Hello,

We sell radio-control kits from a catalogue to school clubs and college labs. They keep asking for a small drone flown through goggles that they can repair themselves. Please design a first-person-view quadcopter for 3-inch (76.2 mm) propellers, delivered ready to fly. We expect to sell 300 a year.

With its battery it must weigh less than 250 g, the limit our customers work to, and fit a storage tray 220 mm square and 70 mm deep. For a few seconds it should lift four times its own weight. The camera must tilt from level to at least 40 degrees up, and be reset with a small hex key. It flies in halls and outdoors on dry days. We want it to survive a flat fall from 1 m onto a hall floor. Without its battery it may lie in a car at 60 °C.

It has to take what our customers already hold:
- four-cell 14.8 V, 650 mAh packs, 57 x 28 x 22 mm and 68 g, with an XT30 plug (15 A steady, 30 A for 5 s) and a five-way balance plug
- cameras 14 mm wide with M2 threads in their sides; a 19 mm wide camera should fit later without a new frame
- a 26 mm square video transmitter with M2 holes on a 20 mm square, and a small 2.4 GHz receiver
- spare motors with M2 holes on circles from 9 to 12 mm.

Pupils will set it up from a laptop with no battery connected, and nothing may spin then. No lead may fit the wrong socket on a board. If the radio link drops, the motors must stop.

Aim for a build cost of 150 euros without battery, goggles and radio. Any tooling has to pay for itself within the first year.

Regards

---

## Four times the weight through a 30 A plug

I expect 190 g ready to fly, of which the pack is 68 g and the frame about 36 g. That is 1.86 N of weight, so four times the weight asks 1.86 N of each rotor.

- **Power:** a 76.2 mm disc has 0.00456 m². The ideal power is 1.86^1.5 / √(2 × 1.2 × 0.00456) = 24 W. If the small blades lose half, the shaft needs 49 W.
- **Torque:** I expect 3.4 N at 40,000 rpm, so 1.86 N comes at about 30,000 rpm. 49 W / 3,140 rad/s = 16 mN m.
- **Motor:** a 1404 outrunner of 3,800 rpm/V gives 2.5 mN m per ampere, rated 14 mN m steadily and 28 mN m at its peak. The burst takes about 6.3 A in each motor, so at most 25 A from the pack.

Full throttle on all four would take about 44 A. The flight controller therefore holds the sum to the plug's 30 A for 5 s, then 15 A. The propeller sits directly on the motor, driven by two M2 screws. Two ball bearings carry the shaft, and a washer and clip under the lower one take the thrust.

## Layout

| Choice | Taken | Alternative | Why it loses |
|---|---|---|---|
| Body | one printed truss | two carbon plates on standoffs | stiffer, but needs separate camera, antenna and battery mounts, and the screws and labour to join them |
| Body | printed | injection moulded | a mould with slides at, say, 10,000 euros is 33 euros a frame over 300 |
| Rotor spacing | 114 x 111 mm | 100 x 100 mm | seen from above, tips would overlap the nose hoops by about 4 mm |
| Boards | two stacked, transmitter behind | all in line | 43.5 + 34 + 26 = 103.5 mm of boards in 101 mm between camera and tail |
| Pack | on top | under the floor | the craft would land on its cells |

The camera sets the rotor spacing. A 19 mm camera needs a 21 mm cage, and with cheeks and hoops round it the nose is 32 mm wide. Each front tip then clears a hoop by about 57 − 38.1 − 16 = 3 mm. The near-square layout gives roll and pitch almost equal levers, 57 and 55.5 mm.

## Arms thicker than flight needs

Each arm has an upper and a lower strut, about 23 mm apart in height at the body. Thrust of 3.4 N on a 46 mm lever puts about 7 N into each. At the neck beside the motor, an oval of about 6 x 4.5 mm, 3.4 N on 10 mm bends the plastic at about 3 MPa, against some 45 MPa at yield. The struts are thicker than flight needs because the craft will hit things.

The motor pads are 3.9 mm thick, with slots for the 9 to 12 mm circles. An M2 x 6 screw with its 0.3 mm washer reaches 1.8 mm into the 2.5 mm motor foot, short of the coils. At 0.07 N m it pulls 175 N. On 12 mm² of pad that is just under 15 MPa.

## Boards under the pack

The speed controller and flight controller share four M2 x 18 screws, with 5 mm between the boards. Silicone grommets keep the rotors' imbalance, up to 667 Hz, from the gyro. The screws end in lock nuts pressed into the floor from below. The transmitter lies behind in four corner nests. Spare bosses for 25.5 mm boards are there too.

The battery deck is 4.8 mm deep. Its rails divide into eyes round the stack screws, so a driver reaches them from above. The strap runs under the deck and round the pack.

## A camera that holds its tilt

Two keyed adapters fill the cage down to 14 mm. An M2 screw on each side clamps cheek, adapter and camera together. A wave washer keeps the force up as the plastic settles. I expect 0.05 N m of friction. The 2.6 g camera, its centre about 3 mm off the axis, needs 0.008 N m in a 100 g knock. A wedge on each adapter meets the camera's back at 0 and at 45 degrees.

## Materials and processes

| Piece | Material | Process | What it asks of the shape |
|---|---|---|---|
| Frame | PETG | filament printing, 0.3 mm layers, solid | flat underside; struts mostly under 5.3 mm, so six walls fill them |
| Camera adapters | PETG | filament printing | one flat face, no overhang that needs support |
| Battery pad | foam, 8 mm | laser cut from self-adhesive sheet | flat outline |
| Speed and flight controllers | FR4 | etched, placed, reflowed | 1.6 mm boards, corners rounded to 2 mm |
| Motors, propellers, camera, radio parts, plugs, screws | various | bought | standard interfaces |

The frame is printed lying on its floor, so the arms bend along the layers. PLA softens near 60 °C, the temperature of the parked car. PETG softens near 80 °C.

## Leads kept in their places and off the blades

The flight controller's sockets have three, four, five and eight ways, so no two of its leads can be swapped. The two antenna plugs are alike, and the receiver's could be pressed onto the transmitter. USB feeds only the controller's logic and the receiver, through a diode. The motors' supply comes from the pack alone.

The power leads are tied to a peg under the deck, and the balance plug snaps between two jaws at the tail. The lead of the receiver's T antenna is tied to a tail rail so that the T cannot turn into a propeller. The front motors' wires are lengthened with sleeved splices. Pulling the XT30 apart is the off switch.

## Building it through its own windows

1. Press in the nuts. Slide the transmitter in from the side and leave it loose. Tape the receiver to the floor.
2. Solder the motors, power lead and capacitor to the speed controller on the bench. Bring it in from the side, leading the motors through the openings.
3. Screw down the transmitter. Fit the antennas.
4. Fit the adapters and camera before the motors, since the front bells stand in line with the camera screws.
5. Screw on the motors from below. Slide in the flight controller at a slant, and drive the stack screws.
6. Plug in the leads, then fit the ties, pad, pack and strap. The propellers come last.

A motor unscrews from below, but its wires must be unsoldered. To lift out either stacked board the pad is peeled off, since its holes pass the driver and not the screw heads.

## Against the brief

| Target | Verdict |
|---|---|
| Under 250 g | 190 g expected; to be weighed |
| 220 x 220 x 70 mm tray | met: about 195 x 190 x 65 mm, with antennas and strap |
| Four times the weight | at most 25 A of 30 A on paper; to be tested |
| Tilt to 40 degrees, small hex key | met: 0 to 45 degrees; 34 mm between screw and motor takes the short arm of a bent key |
| 1 m flat fall | not shown: the pack brings 0.67 J, and stopped in a 2 mm pad that would be 330 N on a deck I expect to yield at 280 N. The 8 mm pad gives way by about 5 mm. If its force rises evenly from nothing, it peaks at 2 x 0.67 J / 5 mm = 270 N, and higher if the foam stiffens. That is too close to a guessed 280 N. The strength of the deck, and of the arms' necks under the motors, has to be worked out before release, and drop tests must set the foam's firmness; 5 mm of height is left in the tray for a thicker pad |
| 60 °C in a car | material suits; creep at the clamped joints to be tested |
| Halls, and outdoors on dry days | the open boards suit dry air; handling in wind isn't shown and has to be flown before release |
| Pack, 14 mm camera, transmitter, receiver, motor patterns | met: drawn round a 57 x 28 x 22 mm pack with its two plugs, an 18 x 11 mm receiver and a 26 mm transmitter on 20 mm holes; the adapters leave 21 − 2 x 3.5 = 14 mm, and the motor slots span circles of 9 to 12 mm |
| 19 mm camera later | width met, with 3 mm adapters and shorter screws; its tilt to be checked |
| Nothing spins on USB | met by the supply layout |
| No wrong socket | missed: the flight controller's leads cannot be swapped, but the two antenna plugs are alike. The receiver's antenna lead must be tied to the strut beside the receiver before it is plugged in, so that its end cannot reach the transmitter's socket, 65 mm behind. The lead runs level there and the strut leans steeply, so the tie's place and the lead's bend have to be worked out |
| Motors stop on lost radio | provided for: the half bridges open; to be tested |
| 150 euros, tooling repaid in a year | not costed: parts, printing and labour must be priced before release; printing without moulds and stock motors serve it |

These weak spots remain open:
- A broken frame is cheap to print, but replacing it means rebuilding the craft. The buyer has to say whether the clubs can do that; if not, the arms must become separate pieces.
- Nothing fuses the pack or motors, since a trip in flight is a crash. The speed controller's program opens the bridges of a stalled motor, which it knows by the missing back-EMF. A short could still set the pack alight, so the power lead needs a fuse that carries the capped 30 A and opens only on a short, which ends the flight anyway. Its type has to be found and room made for it: the leads rise through a gap of under 5 mm between flight controller and capacitor. The model that follows has neither this fuse nor the tie beside the receiver, and no craft is released before both are in.
- I expect the speed controller's bridges to ring to about 27 V. That is to be measured on the first board. 27 V would be 90% of the rating of 30 V transistors where 80% is usual, so the bridges have 40 V ones, at 68%. These may run warmer, which is to be measured too.

design.py (build123d, millimetres) builds the pieces and their assembly, and ends with product, the parts list, where each made piece names the folder of its shop programs. Its other words: bodies: what moves as one, the first standing still; joins: how the copies of a body hold; joints: a tree, each at 0 in the pose drawn; holds_by: the pair that keeps a setting, or hand, or load; stops: copies that meet at the end of a range; cables: drawn only; order: each copy with the way it comes from, and how far; show: about six seconds of the product at work; in_place: wound, tied or threaded where it sits; yearly: how many are made in a year; spec: the ratings, loads, sizes and flows of such a product; turn: leaves its place by turning; drives: what moves each axis; balances: it walks, flies, swims or balances. Part 1 of 2:

FILE: design.py
"""3-inch FPV quadcopter on a one-piece generative frame. The nose points to -y, the craft's left side to +x."""

import functools
import math
from itertools import combinations

from build123d import *


UPWARD = (Align.CENTER, Align.CENTER, Align.MIN)
DOWNWARD = (Align.CENTER, Align.CENTER, Align.MAX)

# Rotor axes: x, y, and the angle at which the rotor stands
TRACK, BASE = 114, 111
ROTORS = {"front left": (TRACK / 2, -BASE / 2, 260), "rear right": (-TRACK / 2, BASE / 2, 332),  # clockwise from above
          "front right": (-TRACK / 2, -BASE / 2, 139), "rear left": (TRACK / 2, BASE / 2, 35)}  # anticlockwise

# M2 fasteners: ISO 4762 screws, ISO 10511 nuts, ISO 7089 washers, DIN 137 wave washers
M2, M2_PITCH, M2_CLEAR, HEAD_D, HEAD_H, KEY, NUT_FLATS, NUT_H, NUT_COLLAR = 2, 0.4, 2.2, 3.8, 2, 1.5, 4, 1.6, 0.6
HEAD_ROOM, WASHER_ROOM, WASHER_D, WASHER_T, WAVE_T, COUNTERBORE, LEAD_IN = 4.2, 5.4, 5, 0.3, 0.5, 5.6, 0.3
MOTOR_SCREW, PROP_SCREW, CAMERA_SCREW, VIDEO_SCREW, STACK_SCREW = 6, 7, 10, 8, 18

# Frame: motor pads, for M2 patterns of 9 to 12 mm
PAD_LOW, PAD_TOP, PAD_LOBE, PAD_BLEND, PAD_EDGE, PAD_PROUD = 4.2, 8.1, 5.6, 3, 0.4, 0.3
PAD_PATTERN = (9, 12)
PAD_RELIEF = 4.6  # under the shaft's clip
MOTOR_ROOM = 19.6
# Frame: floor, with the 20 mm and 25.5 mm squares for flight boards and video transmitter
SMALL_SQUARE, LARGE_SQUARE = 20, 25.5
FLOOR, FLOOR_BAR, BOSS_FLATS, BOSS_TOP, NUT_GRIP, NUT_SEAT = 2.1, 3, 6.6, 4.2, 0.03, 3
GROMMET_SEAT, GROMMET_CUP, VIDEO_Z, NEST_WALL, NEST_REACH, SEAT_PLAY = 5.1, 0.6, 7.2, 1.2, 0.5, 0.2
VIDEO_Y, RECEIVER_Y, RECEIVER_BAR = 43, -28.5, (28.6, 5)
# Frame: camera cage, for cameras to 21 mm wide
CAGE, CHEEK_T, CHEEK_D, CHEEK_EDGE, CAMERA_Y, CAMERA_Z = 21, 4.4, 17, 1.6, -48.5, 11.5
CAMERA_SEAT = 14.2
SOCKET_DEPTH, SOCKET_PLAY, KEY_W, KEY_R = 2, 0.4, 4, 8.2  # an adapter's keyed socket in the cheek
# Frame: deck and tail
DECK, DECK_UNDER = 30, 25.2
EYE_D, EYE_EDGE = 7.8, 0.8  # the stack's screws and their driver pass through the deck's rails
PEG_AT, PEG_D = (2, 16, 20.7), 4.4  # the power leads are tied to it
TUBE_AT, TUBE_D, TUBE_BORE, TUBE_LENGTH = (0, 60, 18), 8.6, 4, 14.5
HOLDER_AT, AERIAL_RISE, AERIAL_SPLAY = (10.3, 65, 23), 18, 4
HOLDER_BORE, HOLDER_FLATS, HOLDER_SHOULDER, HOLDER_MOUTH, HOLDER_L = 3.6, 2.6, -4.5, 1.2, 11  # a U.FL plug passes right through
NOTCH_D, NOTCH_AT = 4.4, -10  # the bore opens into it, so that it leaves no knife edge
JAW_T, JAW_H, JAW_ROOT, JAW_PLAY, BARB = 1.2, 7.2, 62, 0.1, 0.45  # the clip for the balance plug

# Frame: the knots of the left half, where its branches meet
KNOTS = {"snout": (14, -63.3, 13), "chin": (14, -64, 3.5), "brow": (14.5, -37, 25.5), "jaw": (13, -38, 10), "hip": (17, -21, 2.5),
         "front wrist": (47, -49.5, 6), "shoulder": (23, -5, 27), "nape": (16, 26, 26.5), "haunch": (19.5, 30, 2.5),
         "rear wrist": (50, 53.5, 6), "heel": (13.5, 61, 6), "crest": (10, 61, 22),
         "front deck": (10.2, -25, 27.5), "rear deck": (10, 14.6, 27.8)}
# Each branch runs from a knot through its sections (x, y, z, width, height) to a knot, across the "middle", or to a free end
BRANCHES = [
    # nose hoop, and its webs to the camera's cheek
    ("brow", "snout", [(14.2, -42, 27.8, 4, 4), (14, -51, 28.4, 4, 4), (14, -57.5, 24.6, 4, 4), (14, -62, 18, 4, 4)]),
    ("snout", "chin", [(14, -63.9, 8.5, 4, 4)]),
    ("chin", None, [(14, -64.1, 0.4, 4, 4), (14, -64.1, -1.6, 3.4, 3.4)]),
    ("snout", None, [(13.5, -59, 11.8, 2.8, 6), (12.8, -51.5, 10.8, 2.8, 7)]),
    ("chin", None, [(13.6, -59.5, 3.2, 3, 3), (13, -54, 4.4, 3, 3.2), (12.7, -49, 8, 2.6, 2.6)]),
    # front posts
    ("brow", "jaw", [(13, -37.5, 19, 3.8, 3.6), (13, -37.6, 14.5, 3.8, 3.6)]),
    ("jaw", None, [(12.7, -41.5, 10.5, 3, 5), (12.7, -46, 11, 2.8, 4.4)]),
    ("jaw", "hip", [(13.3, -36, 5.8, 3.2, 3.2), (13.5, -32.5, 1.6, 3.2, 3.2), (14.8, -26, 1.4, 3.2, 3.2)]),
    ("brow", "hip", [(14.2, -32, 19.5, 3, 3), (15.8, -24, 7, 2.8, 2.8)]),
    # front arm: upper strut, lower strut, side strut
    ("brow", "front wrist", [(18.2, -35.6, 19.2, 5.2, 4.4), (24, -38, 14.6, 5.2, 4.6), (32, -42, 11.6, 5, 4.2), (39.5, -46, 9.3, 4.8, 3.8)]),
    ("hip", "front wrist", [(22.5, -23.5, 2.4, 8.6, 3.2), (30, -32.5, 3, 6, 3.2), (40, -42.5, 3.6, 5.2, 3.2)]),
    ("front wrist", None, [(51.5, -52, 5.8, 6.4, 5.4), (56, -55, 6, 5, 2.6)]),
    ("shoulder", None, [(26.5, -7.2, 24, 3.2, 3.2), (32, -12, 20.3, 3.5, 3.4), (38.7, -21, 16, 3.2, 3), (45, -31, 12.6, 3, 3), (51.8, -42, 8.2, 3.2, 3.2), (55.8, -48, 6, 3.6, 3), (57.4, -51.6, 6, 3, 2.4)]),
    # upper rail
    ("brow", "shoulder", [(16.3, -32, 27.2, 3, 3), (20.6, -21, 28.8, 3, 3.2), (22.6, -10, 28.2, 3, 3)]),
    ("shoulder", "nape", [(22.2, 0, 28.2, 3, 3), (20, 11, 28.8, 3, 3.2), (17.8, 20.5, 27.2, 3.2, 3.2)]),
    ("nape", "crest", [(15.5, 32.5, 26.2, 4.2, 3.6), (14.7, 44, 24, 3.3, 3.3), (13.6, 55, 22.2, 3.5, 3.5)]),
    # deck under the battery
    ("brow", "front deck", [(11.2, -30, 26.9, 4.4, 6.8)]),
    ("front deck", "middle", [(5.5, -26, 28.8, 2.6, 3), (0, -26.4, 29, 2.4, 3)]),
    ("front deck", "rear deck", [(10, -20, 27.9, 3, 5.2), (10, -13, 28, 4, 5.4), (10, -3, 28, 4.6, 5.4), (10, 9.5, 28, 3.4, 5)]),
    ("rear deck", "middle", [(5.6, 14.4, 28.4, 3.2, 3.8), (0, 14.4, 28.4, 3.2, 3.8)]),
    ("rear deck", "nape", [(11.4, 18.4, 27.4, 3.2, 4.4), (13.2, 21.8, 26.8, 3.2, 4)]),
    # rear arm: upper strut, lower strut, stay
    ("nape", "rear wrist", [(19.4, 29.2, 21, 7, 4), (25.6, 34.6, 15, 6.4, 4.2), (34.5, 43, 11, 5.2, 4.2), (43, 49.2, 8.6, 4.8, 3.6)]),
    ("haunch", "rear wrist", [(24.4, 35.4, 3, 11.5, 3.4), (33, 42.4, 3.6, 9.6, 3), (44, 48, 3.8, 4.8, 2.8)]),
    ("heel", "rear wrist", [(19, 62.2, 6.5, 3.6, 3.2), (28, 62.6, 6.5, 2.8, 2.6), (36, 61.5, 6.5, 2.6, 2.6), (44.5, 59.2, 6.4, 3, 3)]),
    ("rear wrist", None, [(54, 54.4, 6, 9.4, 4.8), (58, 55.5, 6, 6, 2.6)]),
    # lower rail
    ("hip", "haunch", [(16.5, -15, 1.2, 3.2, 3.4), (16, -2, 1, 3, 3.2), (16, 11, 1, 3, 3.2), (17.8, 24, 1.2, 3.2, 3.4)]),
    ("haunch", "heel", [(18.5, 42.5, 1.8, 3.4, 3), (18.3, 49, 2.6, 3.2, 3), (16.5, 56, 4.2, 4, 3.4)]),
    # tail
    ("heel", "crest", [(12.3, 61.3, 10.5, 3.4, 3.4), (11, 61.6, 16.5, 3.8, 3.8)]),
    ("heel", "middle", [(9, 61.5, 3.4, 2.8, 2.8), (0, 62, 0.6, 2.8, 2.8)]),
    ("crest", "middle", [(5, 62, 19.6, 5, 5), (0, 62.6, 19, 4, 4)]),
    ("crest", None, [(10.2, 64, 22.6, 8, 7.6), (10.4, 66.4, 23.4, 7, 6.4)]),
]
CORNER = 0.555  # half the side of the square that subdivision rounds to a section of 1

# Motor 1404, 3800 rpm/V: nine teeth, twelve magnets; heights from its mounting face
MOTOR_D, MOTOR_H, MOTOR_PATTERN = 18.2, 11.4, 9
FOOT_D, FOOT_H, FOOT_ARM, FOOT_HUB, TUBE_OD, TUBE_SHOULDER, TUBE_STEP = 15.7, 2.5, 4.2, 7, 5.4, 6.2, 3.2
SHAFT_D, SHAFT_TOP, GROOVE_D, CLIP_D, CLIP_Z, SHIM_D, SHIM_T = 1.5, 16, 1.1, 3.2, 0.3, 2.6, 0.3
BEARING_D, BEARING_W, BEARING_INNER, BEARING_GAP, BEARING_Z = 4, 2, 2.3, 0.05, (0.9, 6.2)  # 681X
STATOR_D, STACK, STACK_Z, TEETH, TOOTH_W, YOKE_D, SHOE_T, SLOT_MOUTH = 14, 4, 3.9, 9, 1.4, 7.2, 0.6, 1.1
COIL_SPAN, COIL_W, COIL_END, STAR_RING = (3.7, 6.2), (2.3, 4), 0.9, (10.6, 11.8)
MAGNETS, AIR_GAP, MAGNET_T, MAGNET_ARC, MAGNET_H, RING_T, RING_H = 12, 0.2, 0.9, 23, 4.6, 0.6, 5.4
BELL_LOW, BELL_ROOF, BELL_TOP, BELL_SHOULDER, SEAT_D = 3, 9.3, 10.4, 1.6, 7.5
WINDOWS, WINDOW_SPAN, SPOKE_W = 6, (4.3, 7.2), 1.3

# Propeller 3 x 2 x 3, for a 1.5 mm shaft and two M2 screws 5 mm apart
PROP_R, BLADES, BLADE_ANGLE, HUB_D, HUB_H, HUB_DRAFT, HUB_BORE, HUB_HOLE, PROP_PATTERN = 38.1, 3, 30, 10, 5, 1, 1.55, M2_CLEAR, 5
BLADE_Z, BLADE_LAND, CAMBER = 2.5, 0.2, 0.045
# radius, leading edge, trailing edge, drop from the one to the other, thickness
BLADE = [(3.6, 2.9, -2.9, 2.8, 1.6), (6.5, 3.6, -3.8, 3.4, 1.3), (10, 4, -4.4, 3.7, 1.05), (14, 4, -4.4, 3.6, 0.9), (19, 3.7, -3.9, 3, 0.8), (24, 3.3, -3.3, 2.2, 0.65),
         (29, 2.8, -2.8, 1.6, 0.55), (33, 2.4, -2.3, 1.2, 0.45), (35.6, 2.1, -1.9, 0.9, 0.4), (37.2, 1.6, -1.3, 0.6, 0.35), (PROP_R, 0.8, -0.5, 0.3, 0.3)]
AEROFOIL = [(0, 0), (0, 0.55), (0.35, 0.72)]  # the poles of a face from the nose on, as shares of chord and thickness

# Camera: 14 mm nano size with M2 side holes, set 15 degrees up
CAMERA_W, CAMERA_FRONT, CAMERA_BACK, CAMERA_THREAD, CAMERA_TILT, TILT_MOST = 14, 4.5, 3.5, 2.8, 15, 45
BARREL_D, BARREL_SEAT, LENS_D, LENS_FROM, LENS_TO, GLASS_D, LENS_FLUTES = 8, 2, 10.5, 8, 13, 7, 12
SENSOR_BOARD, SENSOR_SOCKET, SENSOR_SOCKET_Z = 1, (7, 3, 3), 4.5
ADAPTER_D, ADAPTER_RIM, STOP_H = 13, 0.8, 1.6
RIBS, RIB_D, RIB_CRUSH = 4, 1.2, 0.05

# Stack on the 20 mm square: speed controller below, flight controller above
BOARD_T, BOARD_HOLE, BOARD_CORNER = 1.6, 3, 2
ESC_W, ESC_FRONT, ESC_REAR, ESC_TAB_W, ESC_TAB = 40, -16, 15.5, 18, 27.5
PHASE_X, PHASE_Y, SUPPLY_AT, SUPPLY_HOLE = 18.5, (11.8, 7.1, 2.4), (4.4, 17.6), 2.5
FC_W, FC_FRONT, FC_REAR = 30, -19, 15
# JST-SH sockets, 1 mm pitch: the number of ways, x, y, and the way that the mouth faces along y. No two on a board have the same number of ways.
SH_PITCH, SH_MOUTH, SH_AXIS, SH_GRIP = 1, 2.6, 1.6, (2, 2.6)
ESC_LINK, FC_LINK, FC_CAMERA, FC_RECEIVER, FC_VIDEO = (8, 0, -11.7, -1), (8, 0, -15.7, -1), (3, -9.6, -15.7, -1), (4, 10, -15.7, -1), (5, 0.9, 11.4, 1)
GROMMET_D, GROMMET_LOW, GROMMET_HIGH = 4.5, 3, 2
GROMMET_H = GROMMET_LOW + BOARD_T + GROMMET_HIGH
ESC_Z, FC_Z = GROMMET_SEAT + GROMMET_LOW, GROMMET_SEAT + GROMMET_H + GROMMET_LOW
# The capacitor lies across the speed controller's tab, in a bed of adhesive, its vent toward the open left side
CAPACITOR_D, CAPACITOR_L, CAPACITOR_PITCH, CAPACITOR_WIRE, CAPACITOR_HOLE, CAPACITOR_REACH = 8, 11.5, 3.5, 0.6, 0.7, 2.4
CAPACITOR_X, CAPACITOR_Y, CAPACITOR_RISE, BED = -5, 23.8, 4.2, (9, 6.6, 2.4)
CAPACITOR_HOLES = [(CAPACITOR_X - CAPACITOR_REACH, CAPACITOR_Y + side * CAPACITOR_PITCH / 2) for side in (1, -1)]

# Video transmitter and receiver
VIDEO_W, VIDEO_T, SHIELD = 26, 1.2, (14, 13, 2.4)
VIDEO_SOCKET, VIDEO_SOCKET_AT, VIDEO_COAX_AT = (6, 4.2, 2.9), (0, -10.5), (10, -3.5)
VIDEO_BUTTON, VIDEO_BUTTON_AT = (3.5, 2.8, 1.4), (-5, 10)
RECEIVER, RECEIVER_COAX_AT = (18, 11, 3.4), (-6.5, 2.5)
COAX_SOCKET, COAX_PLUG, COAX_PLUG_NECK = (2, 1.2), (2.4, 1.9), 3  # U.FL

# Antennas: a sleeved 5.8 GHz whip, and a 2.4 GHz T dipole on its stiff lead
COAX_D = 1.2
BUSH_D, BUSH_BORE, BUSH_L, BUSH_SLIT = 4, 1, 5, 0.2
WHIP_SLEEVE, WHIP_SLEEVE_D, WHIP_L = (11, 27), 4.2, 38
DIPOLE_AT, DIPOLE_TURN, DIPOLE_L, DIPOLE_TIP, DIPOLE_BODY = (-1, 80.5, 42), -5, 48, (3, 7), (9, 4, 3.6)
DIPOLE_STEM = [(-10, 74, 27.8), (-7, 77.2, 32.7), (-3.5, 79, 37.2)]

# Battery: four cells of 650 mAh, on a foam pad, under a 20 mm strap
FOAM_W, FOAM_FRONT, FOAM_REAR, FOAM_T, FOAM_CORNER, FOAM_HOLE, STRAP_SLOT = 43, -39, 15, 8, 6, 3, (3, 23)
PACK_W, PACK_L, PACK_H, PACK_EDGE, PACK_Y, WRAP_T, PACK_WINDOW, WINDOW_DROP = 28, 57, 22, 2, -12.2, 0.3, (21.5, 16.5), 0.6
WRAP_SEAM, WRAP_SEAM_Z = (0.15, 0.5), 4.5
CELLS, CELL_GAP, END_PLATE, TAB_BLOCK = 4, 0.2, 1, 4
PACK_Z = DECK + FOAM_T
STRAP_W, STRAP_T, STRAP_Y, STRAP_SEAM = 20, 1.2, -6, 12
STRAP_STUB = [(-15.8, 57), (-17.6, 54), (-21, 51.5)]  # the sewn end, which stands off
STRAP_TAIL = [(7, 64.3), (16.5, 61.2), (25, 52), (33.5, 42), (42, 34.5)]
STRAP_PILE = (0.06, 0.12, 0.18, 0.24)  # the stretch of the tail whose hooks hold in the loops
TAIL_TIP = [(20, 4.5), (29, 2), (36.6, -5.5), (41, -17)]
BUCKLE_X, BUCKLE_Z, BUCKLE_SPAN, BUCKLE_L, BUCKLE_WIRE, BUCKLE_BEND = -7.6, 62.2, 12, 24, 1.6, 2

# XT30 plugs, with pins 5 mm apart; JST-XH balance plug
XT_W, XT_T, XT_PINS, XT_BODY, XT_NOSE, XT_SHROUD, XT_PIN_D = 10.2, 5.2, 5, 4.2, 6.2, 12.5, 2
PACK_PLUG_AT, PACK_PLUG_WAY, PACK_PLUG_ACROSS = (14.2, 67.3, 53), (0.75, 0.6, -0.3), (-0.3, 0.7, 0.7)
CRAFT_PLUG_AT, CRAFT_PLUG_WAY, SHRINK_D, SHRINK_L = (8.8, 32.6, 33), (0.15, 1, -0.3), 3.8, 2.5
BALANCE_PLUG, BALANCE_PITCH, BALANCE_AT = (4.1, 7.75, 13.2), 2.5, (0, 50.9, 18.3)
SPLICE_D, SPLICE_L, PHASE_D = 2.4, 7, 1.1
WIRE_D, LINK_D, POWER_D, BALANCE_D = 0.8, 0.7, 3, 1

# Cable ties 2.5 x 100: the power leads to their peg, the dipole's lead to the right tail rail
TIE_W, TIE_T, TIE_HEAD = 2.5, 1, (3.6, 5, 4.7)
POWER_TIE_Z, POWER_LANES = 22.6, (115, 245)
DIPOLE_TIE_AT, DIPOLE_TIE_WAY, DIPOLE_STRUT, DIPOLE_LANES = (-14.7, 43, 24.2), (-0.08, -1, 0.18), 3.4, (-45,)


def average(points):
    return sum(points, Vector()) / len(points)


def paired(triangles):
    """Joins triangles two by two into four-sided faces, across their longest sides where that works out."""
    if not triangles:
        return []
    turns = lambda t: [t[i:] + t[:i] for i in range(3)]
    mates = lambda t: [(other, [a, d, b, c]) for a, b, c in turns(t) for other in triangles for e, f, d in turns(other) if e is b and f is a]
    first = min(triangles, key=lambda t: len(mates(t)))
    for other, face in sorted(mates(first), key=lambda mate: (mate[1][1] - mate[1][3]).length - (mate[1][0] - mate[1][2]).length):
        rest = paired([t for t in triangles if t is not first and t is not other])
        if rest is not None:
            return [face, *rest]


def crotch(rings, knot):
    """The faces that join the branches' end sections round one knot: the hull of the ways in which they leave it."""
    ways = [(average(ring) - knot).normalized() for ring in rings]
    spots = []
    for k, (ring, way) in enumerate(zip(rings, ways)):
        spread = math.tan(math.radians(0.4 * min(way.get_angle(other) for other in ways if other is not way)))
        for corner in ring:
            out = corner - knot - way * (corner - knot).dot(way)
            spots.append((k, corner, (way + out.normalized() * spread).normalized()))
    faces = {}
    for a, b, c in combinations([spot[2] for spot in spots], 3):
        normal = (b - a).cross(c - a).normalized()
        heights = [normal.dot(spot[2] - a) for spot in spots]
        flush = tuple(i for i, h in enumerate(heights) if abs(h) < 1e-9)
        if (max(heights) < 1e-9 or min(heights) > -1e-9) and len({spots[i][0] for i in flush}) > 1:
            face = Plane(average([spots[i][2] for i in flush]), z_dir=normal if max(heights) < 1e-9 else -normal)
            turn = lambda i: math.atan2((spots[i][2] - face.origin).dot(face.y_dir), (spots[i][2] - face.origin).dot(face.x_dir))
            faces[flush] = [spots[i][1] for i in sorted(flush, key=turn)]
    return paired([[face[0], a, b] for face in faces.values() for a, b in zip(face[1:], face[2:])])


def cage(knots, branches):
    """The coarse faces round all branches and knots, of the left half and its mirror image."""
    faces, ends = [], {name: [] for name in knots}
    for start, end, rows in branches:
        line = [Vector(knots[start]), *(Vector(row[:3]) for row in rows)]
        line.append(Vector(knots[end]) if end in knots else Vector(-line[-2].X, line[-2].Y, line[-2].Z) if end else line[-1] * 2 - line[-2])
        run = (line[-1] - line[0]).normalized()
        across = Vector(1, 0, 0) if abs(run.X) < 0.25 else Vector(0, 0, 1).cross(run)
        rings = []
        for before, at, after, (*_, wide, high) in zip(line, line[1:], line[2:], rows):
            way = ((at - before).normalized() + (after - at).normalized()).normalized()
            up = way.cross(across).normalized()
            rings.append([at + (up.cross(way) * (u * wide) + up * (v * high)) * CORNER for u, v in ((1, 1), (-1, 1), (-1, -1), (1, -1))])
        faces += [[a[i - 1], a[i], b[i], b[i - 1]] for a, b in zip(rings, rings[1:]) for i in range(4)]
        ends[start].append(rings[0])
        if end in knots:
            ends[end].append(rings[-1])
        elif not end:
            faces.append(rings[-1])
    for name, rings in ends.items():
        faces += crotch(rings, Vector(knots[name]))
    faces += [[Vector(-p.X, p.Y, p.Z) for p in reversed(face)] for face in faces]
    return [[tuple(round(v, 5) for v in p) for p in face] for face in faces]


def fans(faces):
    """For each point, the faces round it, each listed from that point on."""
    found = {}
    for face in faces:
        for i, point in enumerate(face):
            found.setdefault(point, []).append(face[i:] + face[:i])
    return found


def mix(*weighed):
    return tuple(sum(w * p[k] for w, p in weighed) / sum(w for w, _ in weighed) for k in range(3))


def subdivided(faces):
    """One Catmull-Clark step: it rounds the cage, and gives each face's four quarters, each listed from its outer corner on."""
    around, middle = fans(faces), {frozenset(f): mix(*((1, p) for p in f)) for f in faces}
    beside = {(f[0], f[1]): middle[frozenset(f)] for fan in around.values() for f in fan}
    edge = {frozenset((a, b)): mix((1, a), (1, b), (1, m), (1, beside[b, a])) for (a, b), m in beside.items()}
    moved = {p: mix((len(fan) * (len(fan) - 2), p), *((1, q) for f in fan for q in (f[1], middle[frozenset(f)]))) for p, fan in around.items()}
    return [[[moved[p], edge[frozenset((p, f[i - 3]))], middle[frozenset(f)], edge[frozenset((f[i - 1], p))]] for i, p in enumerate(f)] for f in faces]


def skin(faces):
    """The smooth solid over the cage: one quintic patch a face, which meets the bicubic patches of its quarters at the corners."""
    around = fans([quarter for face in faces for quarter in face])
    inner = {(p, f[1]): mix((len(fan), p), (2, f[1]), (2, f[3]), (1, f[2])) for p, fan in around.items() for f in fan}
    rim = {(p, f[3]): mix((1, inner[p, f[1]]), (1, inner[p, f[3]])) for p, fan in around.items() for f in fan}
    tip = {p: mix(*((1, inner[p, f[1]]) for f in fan)) for p, fan in around.items()}
    raised = lambda rows: list(zip(*[[mix((6, p), (-1, row[0])) for p in row] for row in rows]))
    patches = []
    for face in faces:
        poles = [[None] * 6] * 6
        for a, b, c, d in face:
            poles = [list(row) for row in zip(*poles[::-1])]  # a quarter turn
            for row, corner in zip(poles, raised(raised([[tip[a], rim[a, d], rim[d, a]], [rim[a, b], inner[a, b], inner[d, a]], [rim[b, a], inner[b, c], inner[c, d]]]))):
                row[:3] = corner
        patches.append(poles)
    return Solid(Shell([Face.make_bezier_surface(poles) for poles in patches]))


def square(side, y=0, turned=False):
    """The four holes of a board mount."""
    return [(round(side / math.sqrt(2) * math.cos(a), 3), round(y + side / math.sqrt(2) * math.sin(a), 3))
            for a in (math.radians(90 * k + (0 if turned else 45)) for k in range(4))]


def holder_plane(side):
    """At an antenna holder of the tail; z runs out along its bore."""
    rise, splay = math.radians(AERIAL_RISE), math.radians(AERIAL_SPLAY * side)
    way = Vector(math.sin(splay) * math.cos(rise), math.cos(splay) * math.cos(rise), math.sin(rise))
    return Plane((side * HOLDER_AT[0], *HOLDER_AT[1:]), x_dir=Vector(0, 0, 1).cross(way), z_dir=way)


def cheek_plane(side, x):
    """On the camera's tilt axis; z runs outward, and x behind the camera at half its tilt."""
    half = math.radians(TILT_MOST / 2)
    return Plane((side * x, CAMERA_Y, CAMERA_Z), x_dir=(0, math.cos(half), -math.sin(half)), z_dir=(side, 0, 0))


STACK_HOLES, VIDEO_HOLES = square(SMALL_SQUARE), square(SMALL_SQUARE, VIDEO_Y)
SPARE_STACK_HOLES, SPARE_VIDEO_HOLES = square(LARGE_SQUARE, turned=True), square(LARGE_SQUARE, VIDEO_Y, turned=True)
BOSSES = STACK_HOLES + VIDEO_HOLES + SPARE_STACK_HOLES + SPARE_VIDEO_HOLES
MOTOR_PLACES = [(x, y) for x, y, _ in ROTORS.values()]
TUBE_PLANE = Plane(TUBE_AT, x_dir=(1, 0, 0), z_dir=(0, math.cos(math.radians(AERIAL_RISE)), math.sin(math.radians(AERIAL_RISE))))


def coned(profile):
    """A round solid about z, from the (diameter, z) of its outline."""
    with BuildPart() as part:
        with BuildSketch(Plane.XZ):
            Polygon((0, profile[0][1]), *[(d / 2, z) for d, z in profile], (0, profile[-1][1]), align=None)
        revolve(axis=Axis.Z)
    return part.part


def frame_floor():
    """The lattice between the lower rails, with a boss at each board screw; the transmitter's corners lie in four nests."""
    nest_d, nest_top = 2 * (BOARD_CORNER + SEAT_PLAY + NEST_WALL), VIDEO_Z + VIDEO_T
    nest = coned([(nest_d / 2, NUT_SEAT + NEST_WALL), (nest_d, VIDEO_Z - NEST_WALL), (nest_d, nest_top)])
    with BuildPart() as floor:
        with BuildSketch(Plane.XY.offset(-1)) as lattice:
            with Locations((0, 0), (0, VIDEO_Y)):
                Rectangle(LARGE_SQUARE + FLOOR_BAR, LARGE_SQUARE + FLOOR_BAR, rotation=45)
                Rectangle(LARGE_SQUARE - FLOOR_BAR, LARGE_SQUARE - FLOOR_BAR, rotation=45, mode=Mode.SUBTRACT)
            with Locations((0, RECEIVER_Y)):
                Rectangle(*RECEIVER_BAR)
            with Locations((0, (RECEIVER_Y + SPARE_STACK_HOLES[3][1]) / 2)):
                Rectangle(FLOOR_BAR, SPARE_STACK_HOLES[3][1] - RECEIVER_Y)
        extrude(amount=FLOOR + 1)
        for holes, top in ((SPARE_STACK_HOLES + SPARE_VIDEO_HOLES, BOSS_TOP), (STACK_HOLES, GROMMET_SEAT + GROMMET_CUP), (VIDEO_HOLES, VIDEO_Z)):
            with BuildSketch(Plane.XY.offset(-1)):
                with Locations(*holes):
                    RegularPolygon(BOSS_FLATS / 2, 6, major_radius=False)
            extrude(amount=top + 1)
        with Locations(*square(VIDEO_W - 2 * BOARD_CORNER, VIDEO_Y)):
            add(nest)
        with BuildSketch(Plane((0, VIDEO_Y, VIDEO_Z))):
            RectangleRounded(VIDEO_W + 2 * SEAT_PLAY, VIDEO_W + 2 * SEAT_PLAY, BOARD_CORNER + SEAT_PLAY)
        extrude(amount=VIDEO_T, taper=-15, mode=Mode.SUBTRACT)
        with BuildSketch(Plane((0, VIDEO_Y, VIDEO_Z))):  # the nests' walls end square
            for angle in (0, 90):
                Rectangle(VIDEO_W + nest_d, VIDEO_W - 2 * (BOARD_CORNER + NEST_REACH), rotation=angle)
        extrude(amount=VIDEO_T, mode=Mode.SUBTRACT)
    return floor.part


def frame_pad():
    """A motor pad: a lobe round each screw slot."""
    with BuildPart() as pad:
        with BuildSketch(Plane.XY.offset(PAD_LOW)) as clover:
            for angle in (0, 90):
                SlotCenterToCenter(PAD_PATTERN[1], PAD_LOBE, rotation=angle)
            fillet(clover.vertices().sort_by_distance((0, 0))[:4], PAD_BLEND)
        extrude(amount=PAD_TOP - PAD_LOW)
        fillet(pad.faces().filter_by(Plane.XY).edges(), PAD_EDGE)
    return pad.part


def frame_round(d, length, edge):
    """A cheek, the peg or the antenna tube: a round boss with soft edges, along z."""
    with BuildPart() as boss:
        Cylinder(d / 2, length, align=UPWARD)
        fillet(boss.faces().sort_by(Axis.Z)[-1].edges(), edge)
        fillet(boss.faces().sort_by(Axis.Z)[0].edges(), edge / 2)
    return boss.part


def frame_eye():
    """Where a deck rail divides round a stack screw's way."""
    with BuildPart() as eye:
        with Locations((0, 0, DECK_UNDER)):
            Cylinder(EYE_D / 2, DECK - DECK_UNDER, align=UPWARD)
        fillet(eye.faces().sort_by(Axis.Z)[0].edges(), EYE_EDGE)
    return eye.part


def frame_jaws():
    """Two barbed jaws ahead of the antenna tube keep the balance plug from the propellers; its keys straddle one of them."""
    inside, back = BALANCE_PLUG[0] / 2 + JAW_PLAY, BALANCE_AT[1] - JAW_PLAY
    with BuildPart() as jaws:
        with BuildSketch(Plane.XY.offset(BALANCE_AT[2])):
            Polygon((inside, JAW_ROOT), (inside, back), (inside - BARB, back - BARB), (inside - BARB, back - 2 * BARB), (inside + LEAD_IN, back - 5 * BARB),
                    (inside + JAW_T, back - 5 * BARB), (inside + JAW_T, JAW_ROOT), align=None)
            mirror(about=Plane.YZ)
        extrude(amount=JAW_H / 2, both=True)
    return jaws.part


def frame_rooms():
    """What the branches keep clear of: the floor, the battery pad, the motors and their screws' washers."""
    with BuildPart() as rooms:
        Box(2 * TRACK, 2 * BASE, BOSS_TOP, align=DOWNWARD)
        with Locations((0, PACK_Y, DECK)):
            Box(TRACK, PACK_L + 2 * FOAM_CORNER, FOAM_T, align=UPWARD)
        with Locations(*[(x, y, PAD_TOP - PAD_PROUD) for x, y in MOTOR_PLACES]):
            Cylinder(MOTOR_ROOM / 2, MOTOR_H, align=UPWARD)
        with BuildSketch(*[Plane((x, y, PAD_LOW + PAD_PROUD)) for x, y in MOTOR_PLACES]):
            for angle in (0, 90):
                SlotCenterToCenter(PAD_PATTERN[1], WASHER_ROOM, rotation=angle)
        extrude(amount=-PAD_LOW)
    return rooms.part


def nut_pocket():
    """A nut is pressed up into it against the shoulder."""
    tight = NUT_FLATS - NUT_GRIP
    with BuildPart() as pocket:
        for flats, z in ((tight + 4 * LEAD_IN, -LEAD_IN), (tight, LEAD_IN), (tight, NUT_SEAT)):
            with BuildSketch(Plane.XY.offset(z)):
                RegularPolygon(flats / 2, 6, major_radius=False)
        loft(ruled=True)
    return pocket.part


def holder_bore():
    """The seat of an antenna's bush; two flats in the way beyond it make its shoulder."""
    bore = coned([(HOLDER_BORE, -HOLDER_L), (HOLDER_BORE, HOLDER_MOUTH - 2 * LEAD_IN), (HOLDER_BORE + 4 * LEAD_IN, HOLDER_MOUTH), (HOLDER_BORE + 4 * LEAD_IN, BUSH_L)])
    with BuildPart() as way:
        add(bore)
        with Locations(*[(0, side * (HOLDER_FLATS + HOLDER_BORE) / 2, HOLDER_SHOULDER) for side in (1, -1)]):
            Box(2 * HOLDER_BORE, HOLDER_BORE, HOLDER_L, align=DOWNWARD, mode=Mode.SUBTRACT)
        with Locations((0, 0, NOTCH_AT)):
            Cylinder(NOTCH_D / 2, HOLDER_L, rotation=(90, 0, 0))
    return way.part


def screw_hole(top):
    return coned([(M2_CLEAR, NUT_SEAT), (M2_CLEAR, top - LEAD_IN), (M2_CLEAR + 2 * LEAD_IN, top), (M2_CLEAR + 2 * LEAD_IN, top + LEAD_IN)])


def frame_holes():
    """Screw slots and holes, the driver's ways, the grommets' cups, the adapters' sockets and the antennas' bores."""
    cup_d, socket_d, cup_top = GROMMET_D + SEAT_PLAY, ADAPTER_D + SOCKET_PLAY, GROMMET_SEAT + GROMMET_CUP
    cup = coned([(cup_d, GROMMET_SEAT), (cup_d + 2 * LEAD_IN, cup_top), (cup_d + 2 * LEAD_IN, cup_top + LEAD_IN)])
    way = coned([(HEAD_ROOM, VIDEO_Z + VIDEO_T), (HEAD_ROOM, DECK - LEAD_IN), (HEAD_ROOM + 4 * LEAD_IN, DECK + LEAD_IN)])
    socket = coned([(socket_d + 4 * LEAD_IN, -LEAD_IN), (socket_d, LEAD_IN), (socket_d, SOCKET_DEPTH)])
    at_bosses = [(BOSSES, nut_pocket()), (SPARE_STACK_HOLES + SPARE_VIDEO_HOLES, screw_hole(BOSS_TOP)), (STACK_HOLES, screw_hole(GROMMET_SEAT)), (STACK_HOLES, cup),
                 (VIDEO_HOLES, screw_hole(VIDEO_Z)), (STACK_HOLES + VIDEO_HOLES, way)]
    bore, cheeks = holder_bore(), [cheek_plane(side, CAGE / 2) for side in (1, -1)]
    with BuildPart() as holes:
        with BuildSketch(*[Plane((x, y, PAD_LOW - 1)) for x, y in MOTOR_PLACES]):
            RegularPolygon(PAD_RELIEF / 2, 8, major_radius=False, rotation=22.5)
            with PolarLocations(sum(PAD_PATTERN) / 4, 4):
                SlotCenterToCenter((PAD_PATTERN[1] - PAD_PATTERN[0]) / 2, M2_CLEAR)
        extrude(amount=PAD_TOP - PAD_LOW + 2)
        for places, hole in at_bosses:
            with Locations(*places):
                add(hole)
        with Locations(*[cheek_plane(side, CAMERA_SEAT) for side in (1, -1)]):
            Cylinder(COUNTERBORE / 2, CHEEK_T, align=UPWARD)
            Cylinder(M2_CLEAR / 2, CHEEK_T, align=DOWNWARD)
        with Locations(*cheeks):
            add(socket)
        with BuildSketch(*cheeks):
            Rectangle(CHEEK_D / 2 + 0.5, KEY_W + SOCKET_PLAY, align=(Align.MIN, Align.CENTER))
        extrude(amount=SOCKET_DEPTH, both=True)
        with Locations(holder_plane(1), holder_plane(-1)):
            add(bore)
        with Locations(TUBE_PLANE.offset(TUBE_LENGTH / 2)):
            Cylinder(TUBE_BORE / 2, TUBE_LENGTH + 2)
    return holes.part


@functools.cache
def make_frame():
    branches = skin(subdivided(cage(KNOTS, BRANCHES)))
    pad, cheek, tube = frame_pad(), frame_round(CHEEK_D, CHEEK_T, CHEEK_EDGE), frame_round(TUBE_D, TUBE_LENGTH, 1)
    eye, peg = frame_eye(), frame_round(PEG_D, DECK - LEAD_IN - PEG_AT[2], 1)
    mounts = [frame_floor(), TUBE_PLANE * tube, *frame_jaws().solids(), Pos(PEG_AT) * peg, *(Pos(x, y) * eye for x, y in STACK_HOLES),
              *(Pos(x, y) * pad for x, y in MOTOR_PLACES), *(cheek_plane(side, CAGE / 2) * cheek for side in (1, -1))]
    rooms, holes = frame_rooms(), frame_holes()
    with BuildPart() as frame:
        add(branches)
        add(rooms, mode=Mode.SUBTRACT)
        add(mounts)
        split(bisect_by=Plane.XY)
        add(holes, mode=Mode.SUBTRACT)
    return frame.part


def make_camera_adapter():
    """Fills the cage down to a 14 mm camera. It bears on the cheek at z = 0, and its ribs hold it in the socket while the camera is out.
    The bevelled rim leads the camera in; the camera's back meets the wedge at both ends of the tilt."""
    high, back, half = (CAGE - CAMERA_W) / 2 + SOCKET_DEPTH, CAMERA_BACK + SENSOR_BOARD, math.radians(TILT_MOST / 2)
    rib = coned([(RIB_D / 4, 0), (RIB_D, 2 * LEAD_IN), (RIB_D, SOCKET_DEPTH)])
    with BuildPart() as adapter:
        Cylinder(ADAPTER_D / 2, high, align=UPWARD)
        chamfer(adapter.faces().sort_by(Axis.Z)[-1].edges(), ADAPTER_RIM)
        chamfer(adapter.faces().sort_by(Axis.Z)[0].edges(), LEAD_IN)
        with BuildSketch() as key:
            Rectangle(KEY_R, KEY_W, align=(Align.MIN, Align.CENTER))
        extrude(amount=high)
        with BuildSketch(Plane.XY.offset(high - ADAPTER_RIM)):
            apex = back / math.cos(half)
            Circle(ADAPTER_D / 2)
            add(key.sketch)
            Polygon((apex, 0), *[(KEY_R, side * (KEY_R - apex) / math.tan(half)) for side in (-1, 1)], align=None, mode=Mode.INTERSECT)
        extrude(amount=ADAPTER_RIM + STOP_H)
        with PolarLocations((ADAPTER_D + SOCKET_PLAY - RIB_D) / 2 + RIB_CRUSH, RIBS, 180 / RIBS):
            add(rib)
        Hole(M2_CLEAR / 2)
    return adapter.part


def propeller_blade():
    """An anticlockwise blade along x: a cambered aerofoil with a round nose and a thin trailing edge."""
    with BuildPart() as blade:
        for radius, lead, trail, rise, thick in BLADE:
            nose, chord = Vector(lead, BLADE_Z + rise / 2), Vector(trail - lead, -rise)
            up = chord.cross(Vector(0, 0, 1)).normalized()
            # a cubic rises by 4/9 of what its third pole does
            poles = lambda side: [*(nose + chord * u + up * (side * v * thick + (u > 0) * 9 / 4 * CAMBER * chord.length) for u, v in AEROFOIL), nose + chord + up * (side * BLADE_LAND / 2)]
            with BuildSketch(Plane.YZ.offset(radius)):
                with BuildLine():
                    upper, lower = Bezier(*poles(1)), Bezier(*poles(-1))
                    Line(upper @ 1, lower @ 1)
                make_face()
        loft()
    return blade.part


@functools.cache
def make_propeller_ccw():
    blade = propeller_blade()
    with BuildPart() as propeller:
        Cone(HUB_D / 2, HUB_D / 2 - HUB_H * math.tan(math.radians(HUB_DRAFT)), HUB_H, align=UPWARD)
        with PolarLocations(0, BLADES, BLADE_ANGLE):
            add(blade)
        Hole(HUB_BORE / 2)
        with PolarLocations(PROP_PATTERN / 2, 2):
            Hole(HUB_HOLE / 2)
    return propeller.part


def make_propeller_cw():
    with BuildPart() as propeller:
        add(make_propeller_ccw())
        mirror(about=Plane.YZ, mode=Mode.REPLACE)
    return propeller.part


def make_battery_pad():
    with BuildPart() as pad:
        with BuildSketch():
            with Locations((0, (FOAM_FRONT + FOAM_REAR) / 2)):
                RectangleRounded(FOAM_W, FOAM_REAR - FOAM_FRONT, FOAM_CORNER)
            with Locations(*[(side * (PACK_W + STRAP_T) / 2, STRAP_Y) for side in (1, -1)]):
                SlotOverall(STRAP_SLOT[1], STRAP_SLOT[0], rotation=90, mode=Mode.SUBTRACT)
            with Locations(*STACK_HOLES):  # the driver's ways
                Circle(FOAM_HOLE / 2, mode=Mode.SUBTRACT)
        extrude(amount=FOAM_T)
    return pad.part


def make_speed_controller():
    with BuildPart() as board:
        with BuildSketch() as outline:
            with Locations((0, (ESC_FRONT + ESC_REAR) / 2)):
                Rectangle(ESC_W, ESC_REAR - ESC_FRONT)
            with Locations((0, ESC_TAB / 2)):
                Rectangle(ESC_TAB_W, ESC_TAB)
            fillet(outline.vertices(), BOARD_CORNER)
            with Locations(*STACK_HOLES):
                Circle(BOARD_HOLE / 2, mode=Mode.SUBTRACT)
            with Locations(SUPPLY_AT, (-SUPPLY_AT[0], SUPPLY_AT[1])):
                Circle(SUPPLY_HOLE / 2, mode=Mode.SUBTRACT)
            with Locations(*CAPACITOR_HOLES):
                Circle(CAPACITOR_HOLE / 2, mode=Mode.SUBTRACT)
        extrude(amount=BOARD_T)
    return board.part


def make_flight_controller():
    with BuildPart() as board:
        with BuildSketch():
            with Locations((0, (FC_FRONT + FC_REAR) / 2)):
                RectangleRounded(FC_W, FC_REAR - FC_FRONT, BOARD_CORNER)
            with Locations(*STACK_HOLES):
                Circle(BOARD_HOLE / 2, mode=Mode.SUBTRACT)
        extrude(amount=BOARD_T)
    return board.part


def ring(outside, inside, high, z=0):
    with BuildPart() as part:
        with BuildSketch(Plane.XY.offset(z)):
            Circle(outside / 2)
            Circle(inside / 2, mode=Mode.SUBTRACT)
        extrude(amount=high)
    return part.part


def make_motor_base():
    with BuildPart() as base:
        with BuildSketch():
            for angle in (0, 90):
                Rectangle(FOOT_D, FOOT_ARM, rotation=angle)
            Circle(FOOT_HUB / 2)
            Circle(FOOT_D / 2, mode=Mode.INTERSECT)
        extrude(amount=FOOT_H)
        Cylinder(TUBE_SHOULDER / 2, STACK_Z, align=UPWARD)
        Cylinder(TUBE_OD / 2, BEARING_Z[1] + BEARING_W, align=UPWARD)
        Hole(TUBE_STEP / 2)
        Cylinder(BEARING_D / 2, BEARING_Z[0] + BEARING_W, align=UPWARD, mode=Mode.SUBTRACT)
        with Locations((0, 0, BEARING_Z[1])):
            Cylinder(BEARING_D / 2, BEARING_W, align=UPWARD, mode=Mode.SUBTRACT)
        with PolarLocations(MOTOR_PATTERN / 2, 4):
            Hole(M2 / 2)
    return base.part


def make_stator_core():
    with BuildPart() as core:
        with BuildSketch(Plane.XY.offset(STACK_Z)):
            Circle(STATOR_D / 2)
            Circle(STATOR_D / 2 - SHOE_T, mode=Mode.SUBTRACT)
            with PolarLocations(STATOR_D / 2, TEETH, 180 / TEETH):
                Rectangle(4 * SHOE_T, SLOT_MOUTH, mode=Mode.SUBTRACT)
            with PolarLocations(STATOR_D / 4, TEETH):
                Rectangle(STATOR_D / 2 - SHOE_T, TOOTH_W)
            Circle(YOKE_D / 2)
            Circle(TUBE_OD / 2, mode=Mode.SUBTRACT)
        extrude(amount=STACK)
    return core.part


def make_winding():
    """Nine coils, and the wires that link them below."""
    with BuildPart() as coil:
        for radius, wide in zip(COIL_SPAN, COIL_W):
            with BuildSketch(Plane.YZ.offset(radius)):
                with Locations((0, STACK_Z + STACK / 2)):
                    RectangleRounded(wide, STACK + 2 * COIL_END, COIL_END)
        loft()
        with Locations((STATOR_D / 4, 0, STACK_Z)):
            Box(STATOR_D / 2, TOOTH_W, STACK, align=UPWARD, mode=Mode.SUBTRACT)
    links = ring(STAR_RING[1], STAR_RING[0], COIL_END / 2, STACK_Z - 1.25 * COIL_END)
    with BuildPart() as winding:
        with PolarLocations(0, TEETH):
            add(coil.part)
        add(links)
    return winding.part


def make_bearing_outer():
    """The outer ring with its balls and shields."""
    with BuildPart() as outer:
        with BuildSketch(Plane.XZ):
            with Locations((BEARING_INNER / 2 + BEARING_GAP, 0.15)):
                Rectangle(BEARING_D / 2 - BEARING_INNER / 2 - BEARING_GAP, BEARING_W - 0.3, align=Align.MIN)
            with Locations((TUBE_STEP / 2, 0)):
                Rectangle((BEARING_D - TUBE_STEP) / 2, BEARING_W, align=Align.MIN)
        revolve(axis=Axis.Z)
    return outer.part


def make_bearing_inner():
    return ring(BEARING_INNER, SHAFT_D, BEARING_W)


MAGNET_R = STATOR_D / 2 + AIR_GAP
RING_R = MAGNET_R + MAGNET_T + RING_T


def make_bell():
    with BuildSketch() as windows:
        Circle(WINDOW_SPAN[1])
        Circle(WINDOW_SPAN[0], mode=Mode.SUBTRACT)
        with PolarLocations(MOTOR_D / 4, WINDOWS):
            Rectangle(MOTOR_D / 2, SPOKE_W, mode=Mode.SUBTRACT)
        fillet(windows.vertices(), SPOKE_W / 2)
    with BuildPart() as bell:
        with BuildSketch(Plane.XZ) as section:
            Polygon((SHAFT_D / 2, MOTOR_H), (SHAFT_D / 2, BEARING_Z[1] + BEARING_W), (BEARING_INNER / 2, BEARING_Z[1] + BEARING_W), (BEARING_INNER / 2, BELL_ROOF),
                    (MAGNET_R, BELL_ROOF), (RING_R - RING_T, BELL_LOW + RING_H), (RING_R, BELL_LOW + RING_H), (RING_R, BELL_LOW), (MOTOR_D / 2, BELL_LOW),
                    (MOTOR_D / 2, BELL_TOP), (SEAT_D / 2, BELL_TOP), (SEAT_D / 2, MOTOR_H), align=None)
            fillet(section.vertices().group_by(Axis.X)[-1].sort_by(Axis.Y)[-1], BELL_SHOULDER)
        revolve(axis=Axis.Z)
        extrude(windows.sketch, amount=MOTOR_H, mode=Mode.SUBTRACT)
        with PolarLocations(PROP_PATTERN / 2, 2):
            Hole(M2 / 2)
    return bell.part


def make_flux_ring():
    return ring(2 * RING_R, 2 * (RING_R - RING_T), RING_H, BELL_LOW)


def make_magnet():
    with BuildPart() as magnet:
        with BuildSketch(Plane.XZ):
            with Locations((MAGNET_R + MAGNET_T / 2, STACK_Z + STACK / 2)):
                Rectangle(MAGNET_T, MAGNET_H)
        revolve(axis=Axis.Z, revolution_arc=MAGNET_ARC)
    return magnet.part


def make_shaft():
    groove = ring(SHAFT_D + 1, GROOVE_D, SHIM_T, CLIP_Z)
    with BuildPart() as shaft:
        Cylinder(SHAFT_D / 2, SHAFT_TOP, align=UPWARD)
        chamfer(shaft.edges().filter_by(GeomType.CIRCLE), SHAFT_D / 10)
        add(groove, mode=Mode.SUBTRACT)
    return shaft.part


def make_shaft_washer():
    return ring(SHIM_D, SHAFT_D, SHIM_T, CLIP_Z + SHIM_T)


def make_shaft_clip():
    with BuildPart() as clip:
        with BuildSketch(Plane.XY.offset(CLIP_Z)):
            Circle(CLIP_D / 2)
            Circle(GROOVE_D / 2, mode=Mode.SUBTRACT)
            Rectangle(CLIP_D, 0.8 * GROOVE_D, align=(Align.MIN, Align.CENTER), mode=Mode.SUBTRACT)
        extrude(amount=SHIM_T)
    return clip.part


def make_camera_housing():
    """About its tilt axis x; it looks toward -y."""
    with BuildPart() as housing:
        with BuildSketch(Plane.XZ.offset(-CAMERA_BACK)):
            RectangleRounded(CAMERA_W, CAMERA_W, 1.2)
        extrude(amount=CAMERA_FRONT + CAMERA_BACK)
        chamfer(housing.faces().sort_by(Axis.Y)[0].edges(), 0.8)
        chamfer(housing.faces().sort_by(Axis.Y)[-1].edges(), LEAD_IN - 0.1)
        with Locations(*[(0, y, side * CAMERA_W / 2) for y in (-2.5, 1.2) for side in (1, -1)]):  # ribbed top and bottom
            Box(CAMERA_W - 3, 0.7, 0.8, mode=Mode.SUBTRACT)
        with Locations(Plane.XZ.offset(CAMERA_FRONT)):
            Cylinder(BARREL_D / 2 + 1, BARREL_SEAT, align=UPWARD)
        with Locations(Plane.XZ):  # the way of the light to the sensor
            Cylinder(BARREL_D / 2, LENS_TO, align=UPWARD, mode=Mode.SUBTRACT)
            Cylinder(BARREL_D / 2 - 1, LENS_TO, align=DOWNWARD, mode=Mode.SUBTRACT)
        with Locations(*[Plane((side * CAMERA_W / 2, 0, 0), z_dir=(side, 0, 0)) for side in (1, -1)]):
            Hole(M2 / 2, CAMERA_THREAD)
    return housing.part


def make_camera_lens():
    with BuildPart() as lens:
        with BuildSketch():
            Polygon((0, 0), (0, 0.6 - LENS_TO), (GLASS_D / 2, 0.6 - LENS_TO), (GLASS_D / 2 + 0.4, -LENS_TO), (LENS_D / 2 - 0.5, -LENS_TO), (LENS_D / 2, 0.5 - LENS_TO),
                    (LENS_D / 2, -LENS_FROM - 1), (BARREL_D / 2, -LENS_FROM), (BARREL_D / 2, 0), align=None)
        revolve(axis=Axis.Y)
        with BuildSketch(Plane.XZ.offset(LENS_FROM)):  # the focusing ring's grip
            with PolarLocations(LENS_D / 2 + 0.3, LENS_FLUTES):
                Circle(0.7)
        extrude(amount=LENS_TO - LENS_FROM - 1.5, mode=Mode.SUBTRACT)
    return lens.part


def make_camera_glass():
    with BuildPart() as glass:
        with BuildSketch():
            with BuildLine():
                Polyline((0, -LENS_TO - 0.5), (0, 0.6 - LENS_TO), (GLASS_D / 2, 0.6 - LENS_TO))
                TangentArc((0, -LENS_TO - 0.5), (GLASS_D / 2, 0.6 - LENS_TO), tangent=(1, 0))
            make_face()
        revolve(axis=Axis.Y)
    return glass.part


def make_camera_board():
    """The sensor board that closes the housing."""
    with BuildPart() as board:
        with BuildSketch(Plane.XZ.offset(-CAMERA_BACK)):
            RectangleRounded(CAMERA_W - 0.6, CAMERA_W - 0.6, 1)
        extrude(amount=-SENSOR_BOARD)
        with Locations((0, CAMERA_BACK - 0.3, 0)):
            Box(4, 0.6, 3)
    return board.part


def make_camera_socket():
    """The three-way socket on the sensor board, with its plug in it."""
    with BuildPart() as socket:
        with Locations((0, CAMERA_BACK + SENSOR_BOARD + SENSOR_SOCKET[1] / 2, SENSOR_SOCKET_Z)):
            Box(*SENSOR_SOCKET)
        chamfer(socket.faces().sort_by(Axis.Y)[-1].edges(), LEAD_IN)
    return socket.part

def make_video_transmitter():
    with BuildPart() as board:
        with BuildSketch():
            RectangleRounded(VIDEO_W, VIDEO_W, BOARD_CORNER)
            with Locations(*STACK_HOLES):
                Circle(M2_CLEAR / 2, mode=Mode.SUBTRACT)
        extrude(amount=VIDEO_T)
        with Locations((*VIDEO_SOCKET_AT, VIDEO_T)):
            Box(*VIDEO_SOCKET, align=UPWARD)
        with Locations((*VIDEO_COAX_AT, VIDEO_T)):
            Cylinder(COAX_SOCKET[0] / 2, COAX_SOCKET[1], align=UPWARD)
        with Locations((*VIDEO_BUTTON_AT, VIDEO_T)):  # channel button
            Box(*VIDEO_BUTTON, align=UPWARD)
    return board.part


def make_video_shield():
    with BuildPart() as shield:
        with BuildSketch(Plane.XY.offset(VIDEO_T)):
            RectangleRounded(*SHIELD[:2], 0.8)
        extrude(amount=SHIELD[2])
        chamfer(shield.faces().sort_by(Axis.Z)[-1].edges(), 0.3)
    return shield.part


def make_receiver():
    with BuildPart() as receiver:
        Box(*RECEIVER, align=UPWARD)
        fillet(receiver.edges().filter_by(Axis.X), 1)
        with Locations((*RECEIVER_COAX_AT, RECEIVER[2])):
            Cylinder(COAX_SOCKET[0] / 2, COAX_SOCKET[1], align=UPWARD)
    return receiver.part


def make_antenna_plug():
    """A right-angle U.FL plug; its lead leaves along y."""
    with BuildPart() as plug:
        Cylinder(COAX_PLUG[0] / 2, COAX_PLUG[1], align=UPWARD)
        with Locations((0, 0, COAX_PLUG[1])):
            Box(COAX_D + 0.2, COAX_PLUG_NECK, COAX_D + 0.2, align=(Align.CENTER, Align.MIN, Align.MAX))
        Cylinder(COAX_SOCKET[0] / 2, COAX_SOCKET[1], align=UPWARD, mode=Mode.SUBTRACT)
    return plug.part


def make_antenna_bush():
    """Slit silicone tube: it is laid round the lead once the plug is through, and the holder squeezes it shut."""
    with BuildPart() as bush:
        with BuildSketch():
            Circle(BUSH_D / 2)
            Circle(BUSH_BORE / 2, mode=Mode.SUBTRACT)
            Rectangle(BUSH_D, BUSH_SLIT, align=(Align.MIN, Align.CENTER), mode=Mode.SUBTRACT)
        extrude(amount=BUSH_L)
    return bush.part


def make_whip():
    """Along z, from its holder."""
    with BuildPart() as whip:
        with Locations((0, 0, HOLDER_SHOULDER)):
            Cylinder(COAX_D / 2, WHIP_L - HOLDER_SHOULDER, align=UPWARD)
        with BuildSketch(Plane.XZ):
            low, high = WHIP_SLEEVE
            Polygon((0, low - 2), (COAX_D, low - 2), (COAX_D, low), (WHIP_SLEEVE_D / 2, low + 1.5), (WHIP_SLEEVE_D / 2, high - 4), (COAX_D, high), (COAX_D, high + 3), (0, high + 3), align=None)
        revolve(axis=Axis.Z)
    return whip.part


def make_dipole():
    """In the craft's coordinates: the lead stands in the right holder and carries the T.
    Ahead of the holder it is cranked up to the tail rail and tied there, so that the T cannot turn toward a propeller."""
    root, bar = holder_plane(-1), Plane(DIPOLE_AT).rotated((0, 0, DIPOLE_TURN))
    inside, outside = root.offset(HOLDER_SHOULDER - BUSH_L / 2).origin, root.offset(BUSH_L / 2).origin
    with BuildPart() as tip:
        Cylinder(DIPOLE_TIP[0] / 2, DIPOLE_TIP[1], rotation=(0, 90, 0))
        fillet(tip.edges().filter_by(GeomType.CIRCLE), 1)
    with BuildPart() as middle:
        Box(*DIPOLE_BODY)
        fillet(middle.edges(), 1.2)
    with BuildPart() as dipole:
        with BuildLine():
            Line(DIPOLE_TIED.offset(TIE_W).origin, DIPOLE_TIED.offset(-TIE_W).origin)
            Spline(DIPOLE_TIED.offset(-TIE_W).origin, inside, tangents=[-DIPOLE_TIED.z_dir, root.z_dir])
            Line(inside, outside)
            Spline(outside, *DIPOLE_STEM, DIPOLE_AT, tangents=[root.z_dir, (0.4, 0.3, 1)])
        with BuildSketch(DIPOLE_TIED.offset(TIE_W)):
            Circle(COAX_D / 2)
        sweep()
        with Locations(bar):
            add(middle.part)
            Cylinder(COAX_D / 2, DIPOLE_L - DIPOLE_TIP[1], rotation=(0, 90, 0))
            with GridLocations(DIPOLE_L - DIPOLE_TIP[1], 0, 2, 1):
                add(tip.part)
    return dipole.part


CELL_T, CELL_L = (PACK_H - 2 * WRAP_T - (CELLS - 1) * CELL_GAP) / CELLS, PACK_L - 2 * WRAP_T - END_PLATE - TAB_BLOCK


def pack_block(inset):
    with BuildPart() as block:
        Box(PACK_W - 2 * inset, PACK_L - 2 * inset, PACK_H - 2 * inset)
        fillet(block.edges(), PACK_EDGE - inset)
    return block.part


def make_battery_wrap():
    """Shrunk round the pack, it leaves an oval open in front and the leads' way behind."""
    outside, inside = pack_block(0), pack_block(WRAP_T)
    with BuildPart() as wrap:
        add(outside)
        add(inside, mode=Mode.SUBTRACT)
        with BuildSketch(Plane.XZ):
            with Locations((0, -WINDOW_DROP)):
                RectangleRounded(*PACK_WINDOW, PACK_WINDOW[1] / 2 - 1)
        extrude(amount=PACK_L, mode=Mode.SUBTRACT)
        with BuildSketch(Plane.XZ):
            RectangleRounded(PACK_W - 2.2 * PACK_EDGE, PACK_H - 2.1 * PACK_EDGE, PACK_EDGE / 2)
        extrude(amount=-PACK_L, mode=Mode.SUBTRACT)
        with Locations((PACK_W / 2, 0, WRAP_SEAM_Z)):  # the seam along its left side
            Box(2 * WRAP_SEAM[0], PACK_L, WRAP_SEAM[1], mode=Mode.SUBTRACT)
    return wrap.part


def make_battery_cells():
    """Four pouches, stuck one on the other."""
    with BuildPart() as cell:
        Box(PACK_W - 2 * WRAP_T, CELL_L, CELL_T)
        fillet(cell.edges().filter_by(Axis.Y), PACK_EDGE)
        fillet(cell.faces().filter_by(Plane.XZ).edges(), 0.9)
    with BuildPart() as cells:
        with Locations(*[(0, (END_PLATE - TAB_BLOCK) / 2, (CELL_T + CELL_GAP) * (k - (CELLS - 1) / 2)) for k in range(CELLS)]):
            add(cell.part)
        Box(PACK_W / 2, CELL_L / 2, PACK_H - CELL_T)  # the tape between them
    return cells.part


def pack_end(start, thick):
    inside = pack_block(WRAP_T)
    with BuildPart() as end:
        add(inside)
        with Locations((0, start + thick / 2, 0)):
            Box(PACK_W, thick, PACK_H, mode=Mode.INTERSECT)
    return end.part


def make_battery_end_plate():
    return pack_end(WRAP_T - PACK_L / 2, END_PLATE)


def make_battery_tab_block():
    """The taped board on which the cells' tabs and the leads are soldered."""
    return pack_end(PACK_L / 2 - WRAP_T - TAB_BLOCK, TAB_BLOCK)


def strap_loop(grown):
    """The strap's way over the pack's edges and under the deck."""
    with BuildSketch() as loop:
        with Locations((0, (PACK_Z + PACK_H + DECK_UNDER) / 2)):
            Rectangle(PACK_W + 2 * grown, PACK_Z + PACK_H - DECK_UNDER + 2 * grown)
        fillet(loop.vertices().group_by(Axis.Y)[-1], PACK_EDGE + grown)
        fillet(loop.vertices().group_by(Axis.Y)[0], EYE_EDGE + grown)
    return loop.sketch


def make_strap():
    """Sewn round one bar of the buckle, it runs under the deck, through the buckle and back onto itself."""
    top, bars = PACK_Z + PACK_H, [(BUCKLE_X + side * BUCKLE_SPAN / 2, BUCKLE_Z) for side in (-1, 1)]
    outside, inside = strap_loop(STRAP_T), strap_loop(0)
    with BuildPart() as strap:
        with BuildSketch(Plane.XZ.offset(-STRAP_Y)):
            add(outside)
            with Locations((-PACK_W / 2 - STRAP_T, BUCKLE_Z - STRAP_SEAM / 2)):
                RectangleRounded(2 * STRAP_T, STRAP_SEAM, STRAP_T / 2)
            with Locations((BUCKLE_X, top)):
                Rectangle(BUCKLE_SPAN - STRAP_T, 4 * STRAP_T, mode=Mode.SUBTRACT)
            with Locations(*bars):
                Circle(BUCKLE_WIRE / 2 + STRAP_T + 0.1)
            with BuildLine():
                tail = Spline((bars[1][0], BUCKLE_Z + (BUCKLE_WIRE + STRAP_T) / 2), *STRAP_TAIL)
            trace(line_width=STRAP_T)
            with BuildLine():
                Spline(*STRAP_STUB)
            trace(line_width=STRAP_T)
            pile = [tail @ t for t in STRAP_PILE]
            Polygon((pile[0].X, top), (pile[-1].X, top), *pile[::-1], align=None)
            with Locations(*bars):
                Circle(BUCKLE_WIRE / 2, mode=Mode.SUBTRACT)
            add(inside, mode=Mode.SUBTRACT)
        extrude(amount=STRAP_W / 2, both=True)
        with BuildSketch():  # the rounded tip
            with BuildLine():
                Spline(*TAIL_TIP)
                Polyline(TAIL_TIP[-1], (TRACK / 2, TAIL_TIP[-1][1]), (TRACK / 2, STRAP_W), (TAIL_TIP[0][0], STRAP_W), TAIL_TIP[0])
            make_face()
        extrude(amount=top, mode=Mode.SUBTRACT)
    return strap.part
